We coat solar wafers with silicon nitride by plasma in horizontal tube furnaces.
We need a wafer boat for them: the rack that holds the wafers upright and also serves as the plasma's electrodes.

1. Volume and cost: 600 boats a year, at a works cost of at most 8,000 dollars each.
2. Wafers: 156 mm square, 0.18 to 0.2 mm thick, 11.3 g. They arrive in lots of 120. A run takes whole lots, and at least 200 wafers.
3. Size: at most 1,350 mm long, 330 mm wide and 285 mm high. Empty mass at most 15 kg.
4. Plasma: our recipe needs 11 ±0.1 mm between facing electrodes. Parts of opposite polarity stay at least 7 mm apart everywhere. Supply is 13 kW at about 400 V.
5. Loading: a suction gripper lowers each wafer upright from above. It can shift the wafer and tilt it up to 5 degrees in its own plane. Leave at least 2 mm free on each side. Holding points may cover at most 1 mm of the wafer's edge.
6. Environment: 480 °C, 2 mbar, silane, ammonia and plasma. No metal, glue or lubricant, since traces spoil the cells.
7. Cleaning: after 40 to 100 runs the assembled boat is stripped in hydrofluoric acid, rinsed and dried. Worn holding points must be replaceable without scrapping what carries them.
8. Standing: it stands on a level floor, astride a support 147 mm wide and 40 mm high. It may shift at most 1.5 mm either way.
9. Power: two electrodes enter one end, 86 and 176 mm above the floor. The upper is on the boat's centreline, the lower 9 mm to one side. Each has a 90 degree cone, 16 mm across, with a pilot 5 mm in diameter and 12 mm long ahead of it. They float 2 mm to find their seats.
10. Handling: the boat is lifted at both ends, with jerks up to twice its weight.

---

**How many wafers, and where**

Whole lots of 120 and at least 200 wafers make 240 the smallest load. I hang wafers on both faces of parallel plates, so each gap between plates holds two per place along the boat. Six places and 20 gaps give 6 × 20 × 2 = 240, with 21 plates.

Five places would need 24 gaps. At a 13.5 mm plate pitch, with 23.5 mm for nuts and rod ends, that boat is 350 mm wide, against 330 allowed. Seven places would make it 1,372 mm long, against 1,350. Two tiers of 156 mm wafers exceed the height at once. So it is six by twenty, and 1,198 × 296 × 256 mm overall.

An odd number of plates also gives both outer plates the same polarity, so the boat's two sides are at one potential.

**Plates that weigh little**

The plates must conduct, bear 480 °C and the acid, and contain no metal. That means purified isostatic graphite. I make them 2.5 mm thick, with a 142 mm square window behind each wafer. The wafer closes its own window, resting on a 7 mm rim.

One plate weighs 0.39 kg and the boat 12 kg. Closed plates would fill six windows of 19,821 mm² × 2.5 mm × 1.8 g/cm³, or 0.54 kg each. That is 11 kg in all and breaks the 15 kg limit. Windowed plates 4 mm thick would bring the boat to 17 kg.

The feet hang from one set of plates, so those eleven carry everything. With wafers the boat weighs 144 N, or 288 N in a jerk, which is 26 N a plate if they share it evenly. Each end takes 13 N, shared by the rails above and below the window. The narrowest rail is 21.4 mm high: 6.5 N × 71 mm / 191 mm³ = 2.4 MPa, against 58 MPa in bending.

**Holding a wafer without a spring**

I turn each place 3 degrees and set three grooved pins round it: one below, left of the middle; one high on the right; a small one low on the left. The wafer's centre lies 44 mm to the right of the bottom pin, so its weight tips it against the high pin, and the low pin stops it sliding. The side pins stand 60 mm from the middle of their edges. At 40 mm, like the bottom pin, their caps would leave a wafer lowered upright only about 1.1 mm on each side; the further 20 mm make it 1.1 + 20 × sin 3° = 2.1 mm. The two are then 120 mm apart along the wafer's edges, so each feels only about 0.11 N × 44 / 120 = 0.04 N.

The groove has a 45 degree slope that starts 0.05 mm off the plate. The edge of a 0.18 or 0.2 mm wafer therefore meets the slope and is pushed towards the plate, which makes the electrical contact. The cap laps the wafer by 0.8 mm.

Lugs milled from the plate would need stock 5.2 mm thick, twice the graphite, and one worn lug would scrap the plate. The cost aim and the replacement need both decide for separate pins. They are turned from rod and pressed into reamed holes. Their caps are 0.1 mm smaller than the hole, so a two-capped pin passes through. The press fit is nominally only 0.015 to 0.02 mm, finer than ordinary turning holds, so every pin is gauged.

**Two electrodes in one stack**

Neighbouring plates need opposite polarity. Even plates get ears at the bottom of each end, odd plates get ears 100 mm up. Graphite blocks between the ears join each set into a row, 68 mm of height apart. A block spans two gaps and a plate, 24.5 mm. Straps or cables would add many loose joints; here two 8 mm rods squeeze the whole row.

Only alumina crosses between the sets: fourteen 6 mm rods and 280 spacers, 11 mm long. Fused quartz also insulates, but the acid dissolves it. Spacers are extruded and fired as plain tubes, and only their ends are ground, since these set the gap. The alumina rods are bought with threaded ends. Of the eight end rods, the outer four are alumina and the inner four turned graphite.

The closest live parts are facing pin caps. Each stands 1.35 mm off its plate, which leaves 8.3 mm.

**Staying tight when hot**

The lower row is 272.5 mm long between its nuts. Graphite growing 4.5e-6/K on rods growing 7.6e-6/K would go slack by 3.1e-6 × 460 × 272.5 = 0.39 mm. I therefore order all graphite at 7.6e-6/K, close to alumina.

The row can still heat ahead of its rods. A lag of 60 K is 0.12 mm, so one block in each row is slit and yields. I estimate 0.13 mm at the working clamp, still to be tested. That is barely enough: if it falls short, a second block in the row must be slit. M8 nuts at 0.3 N m give about 188 N a rod, 375 N a row.

**Where the furnace meets the boat**

The centre plate belongs to the lower set, so an upper block falls exactly on the centreline and takes the upper electrode. The lower electrode, 9 mm off, comes so close to the centre plate that a 19 mm socket mouth overlaps it. I cut that ear short and give the lower socket block a step as high as the plate is thick. The next block then bears on both ear and step.

Four foot blocks in the lower rows carry legs with pads 148.5 mm apart, astride the 147 mm support. The pads' ends are bevelled for sliding on.

Nuts are graphite. The upper graphite rods are the only rods whose live ends differ in polarity from the boat's sides, so I cover their threads with domed cap nuts, vented so that they rinse and pump out. The upper rows end in bevelled blocks and notched ears.

**Making 600 a year**

That is 12,600 plates. Each is sawn as a slice, ground on both faces, then drilled, reamed and routed dry on a vacuum table. One thickness and round inside corners suit this. The blocks share one hole pattern, and all but the foot and lower socket blocks share one blank. They are milled and drilled, then ground to width in batches. Nuts are cut from hexagonal stick.

**Assembly**

1. Press 18 pins into each plate.
2. Start with one outer plate, its rods and loose nuts.
3. Add spacers and blocks, then the next plate, and repeat. The upper rods go in at the second plate.
4. Put the upper rods' remaining nuts on at the last plate but one, then close with the other outer plate and its nuts.
5. Align on a level table and tighten from the middle outwards.

**Check against the brief**

1. Cost: not costed; before release, stock, bought rods and machine hours for 600 boats must be set against 8,000 dollars each. Separate pins, flat plates of one thickness and a common block blank serve it.
2. Load: met, 240 wafers, two lots.
3. Size and mass: met, 1,198 × 296 × 256 mm and 12 kg.
4. Gap: 11 ±0.02 mm at the spacers, and 0.04 mm more when hot. Between them it depends on plate flatness, to be tested: two plates may bow only 0.04 mm together, so their drawing needs a flatness limit. Supply: 13,000 W / 400 V = 32.5 A; heating in the sockets and clamped joints isn't shown and must be worked out from measured contact resistance. Polarity distance: met, 8.3 mm, or 8.1 mm with pins 0.1 mm off centre.
5. Loading room: met, 2.5 mm between the upper spacers with spacers and rods shifted, and 2.1 mm lower down, at the side pins' caps. Each side pin feels only about 0.04 N, so the wafer's seating has to be tried. Edge cover: met, 0.8 mm, up to 0.92 mm with a thin wafer and a pin 0.1 mm proud.
6. Environment: met in choice of materials; only graphite and alumina are used.
7. Acid strip: to be tested over repeated cycles. Pins can be replaced, but the stack must be opened down to their plate.
8. Standing: met, 0.3 to 0.8 mm either way cold, with the gauge's tolerance, and at most about 1.1 mm hot, of 1.5 mm. The legs clear the support's top by 3 mm.
9. Electrodes: met, sockets at 86 and 176 mm, the lower 9 mm off centre. A pilot 2 mm off reaches 4.5 mm from the axis, inside the mouth's 9.5 mm, and seats 19 mm deep in a 20 mm bore.
10. Lifting: met in the plate rails, at 2.4 MPa, or 2.7 MPa if gripped by the upper rows. Met in the ears too: held rigid, they see about 6 MPa in the lower rows and 20 MPa in the notched ears of the upper ones, or some 30 MPa at the notch's corner, of 58; the grip of the clamped joints is to be tested. Missed for carrying by hand, which needs the frame described below.

Some weak spots stay open. The gripper must rock each wafer home, and upright again before lifting; let go upright, a wafer stands on two pins only. The backs of the 12 outermost wafers face the tube through their windows. Closing those would add about 0.5 kg to each outer plate and another kind of plate, but must be done unless the buyer allows coated backs, which is still to be asked. A top rail bears only some 45 N sideways by my estimate, so nobody may lift the boat by its plates. Hands will reach for them all the same, and a boat could fall on someone, so before release it needs a metal-free carrying frame that takes it by its end rows and keeps hands off the rails. Until then safe carrying by hand is missed. Still to be worked out are how the frame holds the rows without slipping or chipping them, what it is made of, and how it comes away once the boat stands; the model doesn't have it. The lower socket's mouth leaves a lip of 0.75 mm; if docking trials chip it, the mouth must shrink to 17 mm.

design.py (build123d, millimetres) builds the pieces and their assembly, and ends with product, the parts list, where each made piece names the folder of its shop programs. Its other words: bodies: what moves as one, the first standing still; joins: how the copies of a body hold; joints: a tree, each at 0 in the pose drawn; after: joints that move first; holds_by: the pair that keeps a setting, or hand, or load; stops: copies that meet at the end of a range; order: each copy with the way it comes from, and how far; show: about six seconds of the product at work; comes_out: pulls right out; prop: only held or worked on; part_of: the larger machine; carries: the load of its use; yearly: how many are made in a year; spec: the ratings, loads, sizes and flows of such a product; turn: leaves its place by turning; tolerances: datums, sizes and fits that matter, by piece.

FILE: design.py
"""PECVD graphite boat: 21 electrode plates with six places each carry 240 solar wafers."""
from math import radians, tan

from build123d import *


# The grade that all graphite stock is ordered to. It grows as the alumina rods do, so the stack stays tight when hot.
GRAPHITE = "purified isostatic, growth 7.6e-6/K, 58 MPa in bending, 104 in compression"

# Stack. Plates are numbered -10 to 10: even ones have low ears, odd ones high ears.
LAST = 10
PLATE_T, GAP, SPACER_D = 2.5, 11, 10
PITCH = PLATE_T + GAP

# Contact blocks
BLOCK_L, BLOCK_H, BLOCK_W = 40, 32, 2 * GAP + PLATE_T
ROD_EDGE, END_ROD_PITCH = 9, 20
BEVEL_W, BEVEL_H = 10, 14
SLIT_W, SLIT_DEPTH, SLIT_END_D = 0.4, 23, 4  # the slit shuts at twice the nuts' torque
UPPER_SLIT_AT, LOWER_SLIT_AT = -6, 7
SOCKET_D, SOCKET_Y, SOCKET_OFFSET = 19, 21, 9  # 90 degree seats for the furnace's electrode rods
PILOT_D, PILOT_DEPTH = 6, 20  # bore for the electrode's tip
STEP_L = 15.5  # of the lower socket block, beyond the centre plate's short ear

# Plates
PLATE_L, PLATE_H, PLATE_R = 1062, 191, 6
EAR_R, HIGH_EAR, SHORT_EAR = 28, 100, 18
NOTCH_R = 3.5
EAR_X = PLATE_L / 2 + EAR_R
BLOCK_X = EAR_X + BLOCK_L / 2
BAYS, BAY_PITCH = 6, 174
TOP_ROD_Y, ROD_STAGGER = 184, 2
FIELD, FIELD_R, FIELD_X, FIELD_Y, TILT = 142, 20, 2, 95, 3  # windows
BODY_HOLE, END_HOLE = 6.4, 8.4  # ISO 273 fine for M6 and M8

# Pins, set round the 156 square solar wafer. The pin press centres them in the plate within 0.1.
# Each slope runs down to the plate, so the wafer's edge bears on it at any such depth.
WAFER, WAFER_T, WAFER_CORNER, WAFER_LIFT = 156, 0.2, 1.5, 190
PIN_HOLE, SMALL_HOLE, PIN_ALONG = 8.5, 6, 40
SIDE_ALONG = 60  # the side pins' caps leave 2 mm on each side of a wafer lowered upright
PIN_D = {PIN_HOLE: PIN_HOLE + 0.02, SMALL_HOLE: SMALL_HOLE + 0.015}  # light press, every pin gauged
PIN_SUNK, OUTER_PIN_SUNK = 0.1, 0.4
LEAD_L, LEAD_H = 0.2, 0.1
GROOVE, NECK_W = 1, 0.15
CAP_PLAY, CAP_T, CAP_SLOPE, CAP_EDGE = 0.1, 1.3, 45, 0.25
SEAT = GROOVE - (WAFER_T + PIN_SUNK - NECK_W) / tan(radians(CAP_SLOPE))  # how far a wafer laps the pin holes

# Feet
FOOT_AT, FOOT_H = 5, 65
FOOT_GAUGE = 148.5  # between the pads, +0.1/-0.9 on the built boat; the furnace's support is narrower than 147.6
PAD_AT = FOOT_GAUGE / 2 - FOOT_AT * PITCH
LEG_ROOT, LEG_IN, LEG_OUT = 66, 76.5, 85
HAUNCH_H, PAD_TOP, PAD_BOTTOM, PAD_RAMP, PAD_LEAD = 20, 25, 41, 5, 2
TOE_W, TOE_H = 2, 8
LEG_R = 8
EAR_ROOM = 0.5

# Rods and nuts, ISO metric coarse. M6 nuts take 0.2 N m and M8 nuts 0.3.
BODY_D, END_D = 6, 8
THREAD_PITCH, CORE_D = {BODY_D: 1, END_D: 1.25}, {BODY_D: 5, END_D: 6.8}
LONG_ROD, SHORT_ROD = 296, 270
CAPPED_ROD = 263
THREAD_L, ROD_CHAMFER, CENTRE_D = 15, 0.8, 2
NUT_AF, NUT_H, NUT_BAR, NUT_CHAMFER = 13, 10, 16, 30
DOME_D, DOME_COLLAR = 12, 2
NUT_SINK, CAP_THREAD, CAP_CORE, VENT_D = 0.3, 12.5, 14.5, 1.5
NUT_DROP = (NUT_BAR - DOME_D) / 2 * tan(radians(NUT_CHAMFER))
NUT_BLANK = [(DOME_D / 2, 0), (NUT_BAR / 2, NUT_DROP), (NUT_BAR / 2, NUT_H - NUT_DROP), (DOME_D / 2, NUT_H)]

FIELDS = [Location((FIELD_X + (k - (BAYS - 1) / 2) * BAY_PITCH, FIELD_Y), -TILT) for k in range(BAYS)]
# The bottom pin is off centre, so the wafer's weight tips it against the high pin; the small low pin stops it sliding.
PIN_OUT, SMALL_OUT = ((WAFER + hole) / 2 - SEAT for hole in PIN_D)
PINS = {hole: [(field * Pos(spot)).position for field in FIELDS for spot in spots]
        for hole, spots in ((PIN_HOLE, [(-PIN_ALONG, -PIN_OUT), (PIN_OUT, SIDE_ALONG)]),
                            (SMALL_HOLE, [(-SMALL_OUT, -SIDE_ALONG)]))}
BODY_RODS = [((k - BAYS / 2) * BAY_PITCH + shift, y)
             for shift, y in ((-ROD_STAGGER / 2, ROD_EDGE), (ROD_STAGGER / 2, TOP_ROD_Y)) for k in range(BAYS + 1)]
BLOCK_HOLES = [(side * END_ROD_PITCH / 2, ROD_EDGE) for side in (-1, 1)]
INNER_X, OUTER_X = (BLOCK_X + x for x, _ in BLOCK_HOLES)
HIGH_ROD_Y = HIGH_EAR + BLOCK_H - ROD_EDGE


def plate(high=False):
    """x along the boat, y up from the lower edge, z through the plate."""
    ear_y, rod_y = (HIGH_EAR, HIGH_ROD_Y) if high else (0, ROD_EDGE)
    with BuildPart() as part:
        with BuildSketch() as outline:
            Rectangle(PLATE_L, PLATE_H, align=(Align.CENTER, Align.MIN))
            with Locations((0, ear_y)):
                Rectangle(2 * (EAR_X + BLOCK_L), BLOCK_H, align=(Align.CENTER, Align.MIN))
            fillet([v for v in outline.vertices() if abs(v.X) < EAR_X and round(v.Y) not in (0, PLATE_H)], EAR_R)
            fillet([v for v in outline.vertices() if abs(v.X) < EAR_X and round(v.Y) in (0, PLATE_H)], PLATE_R)
            with Locations(FIELDS):
                RectangleRounded(FIELD, FIELD, FIELD_R, mode=Mode.SUBTRACT)
        extrude(amount=PLATE_T / 2, both=True)
        for hole, spots in PINS.items():
            with Locations(spots):
                Hole(hole / 2)
        with Locations(BODY_RODS):
            Hole(BODY_HOLE / 2)
        with Locations((-BLOCK_X, rod_y), (BLOCK_X, rod_y)), GridLocations(END_ROD_PITCH, 0, 2, 1):
            Hole(END_HOLE / 2)
    return part.part


def make_low_ear_plate():
    return plate()


def make_high_ear_plate():
    return plate(high=True)


def make_centre_plate():
    """One ear stops short of the step of the lower socket block, and is clamped by the inner rod."""
    with BuildPart() as part:
        add(plate())
        with BuildSketch(Pos(EAR_X + SHORT_EAR, 0)):
            Rectangle(BLOCK_L, BLOCK_H, align=Align.MIN)
        extrude(amount=PLATE_T, both=True, mode=Mode.SUBTRACT)
    return part.part


def make_notched_plate():
    """Closes the upper rows; its ears are cut back to the face of the angled blocks."""
    with BuildPart() as part:
        add(plate(high=True))
        with BuildSketch(Pos(0, HIGH_EAR)), GridLocations(2 * (EAR_X + BLOCK_L), 0, 2, 1):
            RectangleRounded(2 * BLOCK_L, 2 * BEVEL_H, NOTCH_R)
        extrude(amount=PLATE_T, both=True, mode=Mode.SUBTRACT)
    return part.part


def block():
    """x along the boat, y from the edge next to the rods, z along the rods."""
    with BuildPart() as part:
        Box(BLOCK_L, BLOCK_H, BLOCK_W, align=(Align.CENTER, Align.MIN, Align.CENTER))
        with Locations(BLOCK_HOLES):
            Hole(END_HOLE / 2)
    return part.part


def make_contact_block():
    return block()


def make_expansion_block():
    """Its leaves yield while the row heats or cools ahead of its rods. Overtightened, they meet before the web breaks."""
    with BuildPart() as part:
        add(block())
        with BuildSketch(Plane.YZ), Locations((SLIT_DEPTH, 0)):
            Rectangle(SLIT_DEPTH, SLIT_W, align=(Align.MAX, Align.CENTER))
            Circle(SLIT_END_D / 2)
        extrude(amount=BLOCK_L / 2, both=True, mode=Mode.SUBTRACT)
    return part.part


def make_angled_block():
    with BuildPart() as part:
        add(block())
        side = part.faces().sort_by(Axis.Z)[-1]
        chamfer(side.edges().sort_by(Axis.Y)[-1], BEVEL_H, BEVEL_W, reference=side)
    return part.part


def socketed(blank, z):
    with BuildPart() as part:
        add(blank)
        with Locations(Plane.YZ.offset(BLOCK_L / 2)), Locations((SOCKET_Y, z)):
            CounterSinkHole(PILOT_D / 2, SOCKET_D / 2, PILOT_DEPTH, 90)
    return part.part


def make_upper_socket_block():
    return socketed(block(), 0)


def make_lower_socket_block():
    """Its step is as high as the centre plate is thick: the next block bears on both ear and step."""
    with BuildPart() as part:
        add(block())
        with BuildSketch(Pos(BLOCK_L / 2, 0, BLOCK_W / 2)):
            Rectangle(STEP_L, BLOCK_H, align=(Align.MAX, Align.MIN))
        extrude(amount=PLATE_T)
        with Locations(BLOCK_HOLES[1]):
            Hole(END_HOLE / 2)
    return socketed(part.part, PITCH - SOCKET_OFFSET)


def foot_profile():
    """Seen along the boat: x outward from the block's middle, y up from its underside."""
    root, inner, outer = (y - FOOT_AT * PITCH for y in (LEG_ROOT, LEG_IN, LEG_OUT))
    half = BLOCK_W / 2
    hollows = [(root, 0), (PAD_AT, -HAUNCH_H), (inner, -PAD_BOTTOM - PAD_RAMP)]
    with BuildSketch() as profile:
        Polygon((half, BLOCK_H), (-half, BLOCK_H), (-half, 0), *hollows[:2], (PAD_AT, -PAD_BOTTOM), hollows[2],
                (inner, -FOOT_H), (inner + TOE_W, -FOOT_H), (outer, TOE_H - FOOT_H),
                (outer, -EAR_ROOM), (half, -EAR_ROOM), align=None)
        fillet([profile.vertices().sort_by_distance(corner)[0] for corner in hollows], LEG_R)
    return profile.sketch


def make_foot_block():
    end = Plane.ZY.offset(BLOCK_L / 2)
    with BuildPart() as part:
        with BuildSketch(end):
            add(foot_profile())
        extrude(amount=-BLOCK_L)
        with BuildSketch(end), Locations((PAD_AT - PAD_LEAD / 2, -(PAD_TOP + FOOT_H) / 2)):
            SlotCenterToCenter(FOOT_H - PAD_TOP, 3 * PAD_LEAD, rotation=90)
        lead_in = extrude(amount=-PAD_LEAD, taper=45, mode=Mode.SUBTRACT)
        mirror(lead_in, Plane.YZ, mode=Mode.SUBTRACT)
        with Locations(BLOCK_HOLES):
            Hole(END_HOLE / 2)
    return part.part


def pin_head(hole):
    """Radius and height from the plate's middle: base, neck, sloping cap."""
    base, neck, cap = PIN_D[hole] / 2, hole / 2 - GROOVE, (hole - CAP_PLAY) / 2
    shoulder = PLATE_T / 2 - PIN_SUNK
    root = shoulder + NECK_W
    crest, top = root + (cap - neck) * tan(radians(CAP_SLOPE)), root + CAP_T
    return [(base, shoulder - LEAD_L), (base - LEAD_H, shoulder), (neck, shoulder), (neck, root),
            (cap, crest), (cap, top - CAP_EDGE), (cap - CAP_EDGE, top), (0, top)]


def pin_tail(hole, outer):
    """A second head, or a plain end in the outer plates, which carry wafers on their inner faces only."""
    base, back = PIN_D[hole] / 2, OUTER_PIN_SUNK - PLATE_T / 2
    return [(base, back + LEAD_L), (base - LEAD_H, back), (0, back)] if outer else [(r, -z) for r, z in pin_head(hole)]


def pin(hole, outer=False):
    with BuildPart() as part:
        with BuildSketch(Plane.XZ):
            Polygon(*reversed(pin_tail(hole, outer)), *pin_head(hole), align=None)
        revolve(axis=Axis.Z)
    return part.part


def make_wafer_pin():
    return pin(PIN_HOLE)


def make_small_wafer_pin():
    return pin(SMALL_HOLE)


def make_outer_pin():
    return pin(PIN_HOLE, outer=True)


def make_small_outer_pin():
    return pin(SMALL_HOLE, outer=True)


def make_spacer():
    with BuildPart() as part:
        Cylinder(SPACER_D / 2, GAP)
        Hole(BODY_HOLE / 2)
    return part.part


def rod(d, length):
    with BuildPart() as part:
        Cylinder(d / 2, length)
        chamfer(part.edges().filter_by(GeomType.CIRCLE), ROD_CHAMFER)
        if d == END_D:
            with Locations(*part.faces().filter_by(Axis.Z)):
                Cone(0, CENTRE_D / 2, CENTRE_D / 2, align=(Align.CENTER, Align.CENTER, Align.MAX), mode=Mode.SUBTRACT)
    return part.part


def make_body_rod():
    return rod(BODY_D, LONG_ROD)


def make_lower_ceramic_rod():
    return rod(END_D, LONG_ROD)


def make_upper_ceramic_rod():
    return rod(END_D, SHORT_ROD)


def make_lower_graphite_rod():
    return rod(END_D, LONG_ROD)


def make_upper_graphite_rod():
    return rod(END_D, CAPPED_ROD)


def hexagon():
    """A nut's body on z = 0, its corners chamfered on both sides."""
    with BuildPart() as part:
        with BuildSketch(Plane.XZ):
            Polygon((0, 0), *NUT_BLANK, (0, NUT_H), align=None)
        revolve(axis=Axis.Z)
        with BuildSketch():
            RegularPolygon(NUT_AF / 2, 6, major_radius=False)
        extrude(amount=NUT_H, mode=Mode.INTERSECT)
    return part.part


def nut(d):
    with BuildPart() as part:
        add(hexagon())
        with Locations(Plane.YX):
            CounterSinkHole(d / 2, d / 2 + NUT_SINK, NUT_H, 90)
    return part.part


def make_body_nut():
    return nut(BODY_D)


def make_end_nut():
    return nut(END_D)


def make_cap_nut():
    """Vented through the dome, so that it rinses and pumps out."""
    with BuildPart() as part:
        add(hexagon())
        with Locations((0, 0, NUT_H + DOME_COLLAR / 2)):
            Cylinder(DOME_D / 2, DOME_COLLAR)
        with Locations((0, 0, NUT_H + DOME_COLLAR)):
            Sphere(DOME_D / 2, arc_size1=0, align=None)
        with Locations(Plane.YX):
            CounterSinkHole(END_D / 2, END_D / 2 + NUT_SINK, CAP_THREAD, 90)
            Hole(CORE_D[END_D] / 2, CAP_CORE)
            Hole(VENT_D / 2)
    return part.part


def make_wafer():
    with BuildPart() as part:
        Box(WAFER, WAFER, WAFER_T)
        chamfer(part.edges().filter_by(Axis.Z), WAFER_CORNER)
    return part.part


def at(i):
    """The plane of plate i."""
    return Pos(0, i * PITCH, FOOT_H) * Rot(90, 0, 0)


def seat(name, end, i):
    """A block in line with plate i: even numbers lie in the upper row, rods uppermost."""
    row = Pos() if i % 2 else Pos(0, HIGH_EAR + BLOCK_H) * Rot(180, 0, 0)
    turned = (name, i > 0) in (("Foot block", True), ("Angled block", False))
    return at(i) * Pos(end * BLOCK_X, 0) * row * Rot(0, 180 * turned, 0)


def both_ends(x, y):
    return [(-x, y), (x, y)]


def nut_seats(rods, i):
    return [(side * i, at(side * i) * Pos(spot) * Rot(90 + 90 * side, 0, 0) * Pos(0, 0, PLATE_T / 2))
            for side in (-1, 1) for spot in rods]


POWER, FAR = 1, -1  # the two ends of the boat
INNER, OUTER = range(1 - LAST, LAST), [-LAST, LAST]
PLATES = {"Low ear plate": [i for i in range(-LAST, LAST + 1, 2) if i], "Centre plate": [0],
          "High ear plate": range(3 - LAST, LAST - 2, 2), "Notched plate": [1 - LAST, LAST - 1]}
PIN_KINDS = {"Wafer pin": (PIN_HOLE, INNER), "Small wafer pin": (SMALL_HOLE, INNER),
             "Outer pin": (PIN_HOLE, OUTER), "Small outer pin": (SMALL_HOLE, OUTER)}
ROWS = {(end, i): "Contact block" for end in (POWER, FAR) for i in INNER}
for end in (POWER, FAR):
    ROWS[end, -FOOT_AT] = ROWS[end, FOOT_AT] = "Foot block"
    ROWS[end, 2 - LAST] = ROWS[end, LAST - 2] = "Angled block"
    ROWS[end, UPPER_SLIT_AT * end] = ROWS[end, LOWER_SLIT_AT * end] = "Expansion block"
ROWS[POWER, 0], ROWS[POWER, 1] = "Upper socket block", "Lower socket block"
RODS = {"Body rod": BODY_RODS,
        "Lower ceramic rod": both_ends(OUTER_X, ROD_EDGE), "Lower graphite rod": both_ends(INNER_X, ROD_EDGE),
        "Upper ceramic rod": both_ends(OUTER_X, HIGH_ROD_Y), "Upper graphite rod": both_ends(INNER_X, HIGH_ROD_Y)}

# Each piece's copies: (layer of the stack, place)
PLACES = {name: [(i, at(i)) for i in layers] for name, layers in PLATES.items()}
PLACES |= {name: [(0, at(0) * Pos(spot)) for spot in spots] for name, spots in RODS.items()}
PLACES |= {name: [(i, seat(name, end, i)) for end, i in ROWS if ROWS[end, i] == name] for name in ROWS.values()}
PLACES |= {name: [(i, at(i) * Pos(spot) * Rot(180 * (i == -LAST), 0, 0)) for i in layers for spot in PINS[hole]]
           for name, (hole, layers) in PIN_KINDS.items()}
PLACES |= {
    "Spacer": [(i, at(i + 0.5) * Pos(spot)) for i in range(-LAST, LAST) for spot in BODY_RODS],
    "Body nut": nut_seats(BODY_RODS, LAST),
    "End nut": nut_seats(RODS["Lower ceramic rod"] + RODS["Lower graphite rod"], LAST)
    + nut_seats(RODS["Upper ceramic rod"], LAST - 1),
    "Cap nut": nut_seats(RODS["Upper graphite rod"], LAST - 1),
    "Wafer": [(-LAST, at(-LAST) * field * Pos(0, 0, -(PLATE_T + WAFER_T) / 2)) for field in FIELDS],
}


def copies(name, piece):
    return [place * piece for _, place in PLACES[name]]


if __name__ == "__main__":
    assembly = Compound(children=[
        *copies("Notched plate", make_notched_plate()),  # Notched plate
        *copies("Low ear plate", make_low_ear_plate()),  # Low ear plate
        *copies("High ear plate", make_high_ear_plate()),  # High ear plate
        *copies("Centre plate", make_centre_plate()),  # Centre plate
        *copies("Wafer pin", make_wafer_pin()),  # Wafer pin
        *copies("Small wafer pin", make_small_wafer_pin()),  # Small wafer pin
        *copies("Outer pin", make_outer_pin()),  # Outer pin
        *copies("Small outer pin", make_small_outer_pin()),  # Small outer pin
        *copies("Spacer", make_spacer()),  # Spacer
        *copies("Contact block", make_contact_block()),  # Contact block
        *copies("Expansion block", make_expansion_block()),  # Expansion block
        *copies("Angled block", make_angled_block()),  # Angled block
        *copies("Foot block", make_foot_block()),  # Foot block
        *copies("Upper socket block", make_upper_socket_block()),  # Upper socket block
        *copies("Lower socket block", make_lower_socket_block()),  # Lower socket block
        *copies("Body rod", make_body_rod()),  # Body rod
        *copies("Lower ceramic rod", make_lower_ceramic_rod()),  # Lower ceramic rod
        *copies("Upper ceramic rod", make_upper_ceramic_rod()),  # Upper ceramic rod
        *copies("Lower graphite rod", make_lower_graphite_rod()),  # Lower graphite rod
        *copies("Upper graphite rod", make_upper_graphite_rod()),  # Upper graphite rod
        *copies("Body nut", make_body_nut()),  # Body nut
        *copies("End nut", make_end_nut()),  # End nut
        *copies("Cap nut", make_cap_nut()),  # Cap nut
        *copies("Wafer", make_wafer()),  # Wafer
    ])


def named(kinds, layer):
    return [f"{kind}-{n}" for kind in kinds for n, (i, _) in enumerate(PLACES[kind], 1) if i == layer]


def made(*names, material="graphite", finish="#262626 graphite", **more):
    return {name: {"folder": name.lower().replace(" ", "_"), "material": material, "finish": finish, **more}
            for name in names}


def thread(d, start, stop, male=False):
    return {"male": male, "d": d, "pitch": THREAD_PITCH[d], "from": [0, 0, start], "to": [0, 0, stop]}


def rod_threads(d, length):
    return [thread(d, side * length / 2, side * (length / 2 - THREAD_L), True) for side in (-1, 1)]


def stacked(x, y, thickness, *features):
    """Tolerances of a piece whose two ground faces add to the plate pitch and the foot gauge."""
    return {"datums": [[x, y, -thickness / 2]], "features": [{"at": [x, y, thickness / 2], "place": 0.02}, *features]}


def alumina_rod(d, length):
    """Sold thread-ground as a boat spare. It grows like the stack and bears the acid strip."""
    return {"bought": f"alumina 99.7% tie rod {d} x {length}, both ends M{d}", "material": "ceramic Al2O3",
            "finish": WHITE, "threads": rod_threads(d, length)}


NUT_KINDS = "Body nut", "End nut", "Cap nut"
BLOCK_KINDS = sorted(set(ROWS.values()))
FRONT, BACK = [0, -1, 0], [0, 1, 0]
OUT = [0, 0.03, 1]  # a wafer's way: up, and off its plate toward the middle of the gap
REAMED = [{"at": spot, "d": hole, "size": "H6"} for hole in PINS for spot in PINS[hole]]
WHITE = "#f6f5f0 ceramic"
# The loader lowers a wafer upright between the side pins, and rocks it home about this point over the bottom pin.
ROCK = {n: (place * Pos(-PIN_ALONG - PIN_HOLE / 2, 0)).position for n, (_, place) in enumerate(PLACES["Wafer"], 1)}


def stacking():
    """Pinned plates, spacers and blocks go onto the rods in turn, from the back plate forward."""
    steps = []
    for i in range(LAST, -LAST - 1, -1):
        pinned = [{"put": named(PLATES, i)},
                  {"put": named(PIN_KINDS, i), "from": BACK if i == -LAST else FRONT, "travel": GAP}]
        if i < LAST:
            steps.append({"put": named(["Spacer", *BLOCK_KINDS], i), "from": FRONT, "travel": LONG_ROD})
        steps += [{"group": f"plate {LAST + 1 - i}", "steps": pinned},
                  {"put": [f"@plate {LAST + 1 - i}"], "from": FRONT, "travel": LONG_ROD}]
        if i >= LAST - 1:
            rods = [kind for kind in RODS if kind.startswith("Upper") == (i < LAST)]
            steps.append({"put": named(rods, 0), "from": FRONT, "travel": LONG_ROD})
        if abs(i) >= LAST - 1:
            steps.append({"put": named(NUT_KINDS, i), "from": BACK if i > 0 else FRONT, "travel": 2 * THREAD_L})
    return steps + [{"put": [f"Wafer-{n}"], "turn": {"at": point, "axis": FRONT, "angle": TILT},
                     "from": OUT, "travel": WAFER_LIFT} for n, point in ROCK.items()]


product = {
    "name": "PECVD graphite boat for solar wafers",
    "yearly": 600,
    "part_of": "tube PECVD furnace",
    "pieces": {
        **made(*PLATES, *PIN_KINDS, *BLOCK_KINDS),
        **made("Spacer", material="ceramic Al2O3", finish=WHITE),
        "Body rod": alumina_rod(BODY_D, LONG_ROD),
        "Lower ceramic rod": alumina_rod(END_D, LONG_ROD),
        "Upper ceramic rod": alumina_rod(END_D, SHORT_ROD),
        **made("Lower graphite rod", threads=rod_threads(END_D, LONG_ROD)),
        **made("Upper graphite rod", threads=rod_threads(END_D, CAPPED_ROD)),
        **made("Body nut", threads=[thread(BODY_D, 0, NUT_H)]),
        **made("End nut", threads=[thread(END_D, 0, NUT_H)]),
        **made("Cap nut", threads=[thread(END_D, 0, CAP_THREAD)]),
        "Wafer": {"bought": "silicon solar wafer 156 x 156 x 0.2", "material": "crystal silicon",
                  "finish": "#4a4a4a silicon", "grams": 11.3, "prop": True},
    },
    "bodies": {"boat": [], **{f"wafer {n}": [f"Wafer-{n}"] for n in ROCK}},
    "joins": [[copy, *named(PLATES, i), "press"] for i in range(-LAST, LAST + 1) for copy in named(PIN_KINDS, i)],
    # A wafer is free on its pins: the joint is the loader's path, and "hand" its suction gripper
    "joints": [{"name": f"load{n}", "type": "turn-slide", "on": "boat", "moves": f"wafer {n}", "at": point,
                "axis": OUT, "about": FRONT, "range": {"slide": [0, WAFER_LIFT], "turn": [0, TILT]},
                "after": {f"load{n}.turn": TILT}, "comes_out": True, "holds_by": "hand"}
               for n, point in ROCK.items()],
    "stops": [{"joint": f"load{n}.{way}", "at": 0, "between": [f"Wafer-{n}", f"Outer pin-{pin}"]}
              for n in ROCK for way, pin in (("slide", 2 * n - 1), ("turn", 2 * n))],
    "order": stacking(),  # the nuts go on loose and are tightened last, on a level table
    # A full load of 240 wafers, which bears on the plates through their pins
    "carries": [{"on": [named(PLATES, i)[0] for i in range(-LAST, LAST + 1)], "newtons": 27}],
    "tolerances": {
        **{name: stacked(0, FIELD_Y, PLATE_T, *REAMED) for name in PLATES},
        **{name: {"features": [{"at": [PIN_D[hole] / 2, 0, 0], "size": "js6"}]} for name, (hole, _) in PIN_KINDS.items()},
        **{name: stacked(0, ROD_EDGE, BLOCK_W) for name in BLOCK_KINDS},
        "Foot block": stacked(0, ROD_EDGE, BLOCK_W, {"at": [0, -PAD_TOP, PAD_AT], "place": 0.05}),
        "Lower socket block": stacked(0, ROD_EDGE, BLOCK_W,
                                      {"at": [STEP_L, SOCKET_Y, BLOCK_W / 2 + PLATE_T], "place": 0.02}),
        "Spacer": stacked(0, (BODY_HOLE + SPACER_D) / 4, GAP),
    },
    "spec": {
        "size": [2 * (EAR_X + BLOCK_L), LONG_ROD, FOOT_H + PLATE_H], "grams": 12000,
        "wafer": WAFER, "mbar": 2, "bake_c": 480, "range_c": [20, 480], "celsius": [20, 480], "watts": 13000,  # RF
        "vacuum": [f"{name}-1" for name in PLACES], "wetted": [f"{name}-1" for name in PLACES],
        "meets": ["SiH4", "NH3", "NH3 plasma", "HF"],
        "mates": [["Low ear plate-1", "three-pin seat, 156 square"], ["Foot block-1", "foot gauge 148.5"],
                  ["Upper socket block-1", "electrode cone 19"], ["Lower socket block-1", "electrode cone 19"]],
    },
    "show": [{"move": {f"load{n}.{way}": to for n in ROCK}, "seconds": seconds}
             for way, to, seconds in (("turn", TILT, 0.5), ("slide", WAFER_LIFT, 2.5), ("slide", 0, 2.5), ("turn", 0, 0.5))],
}
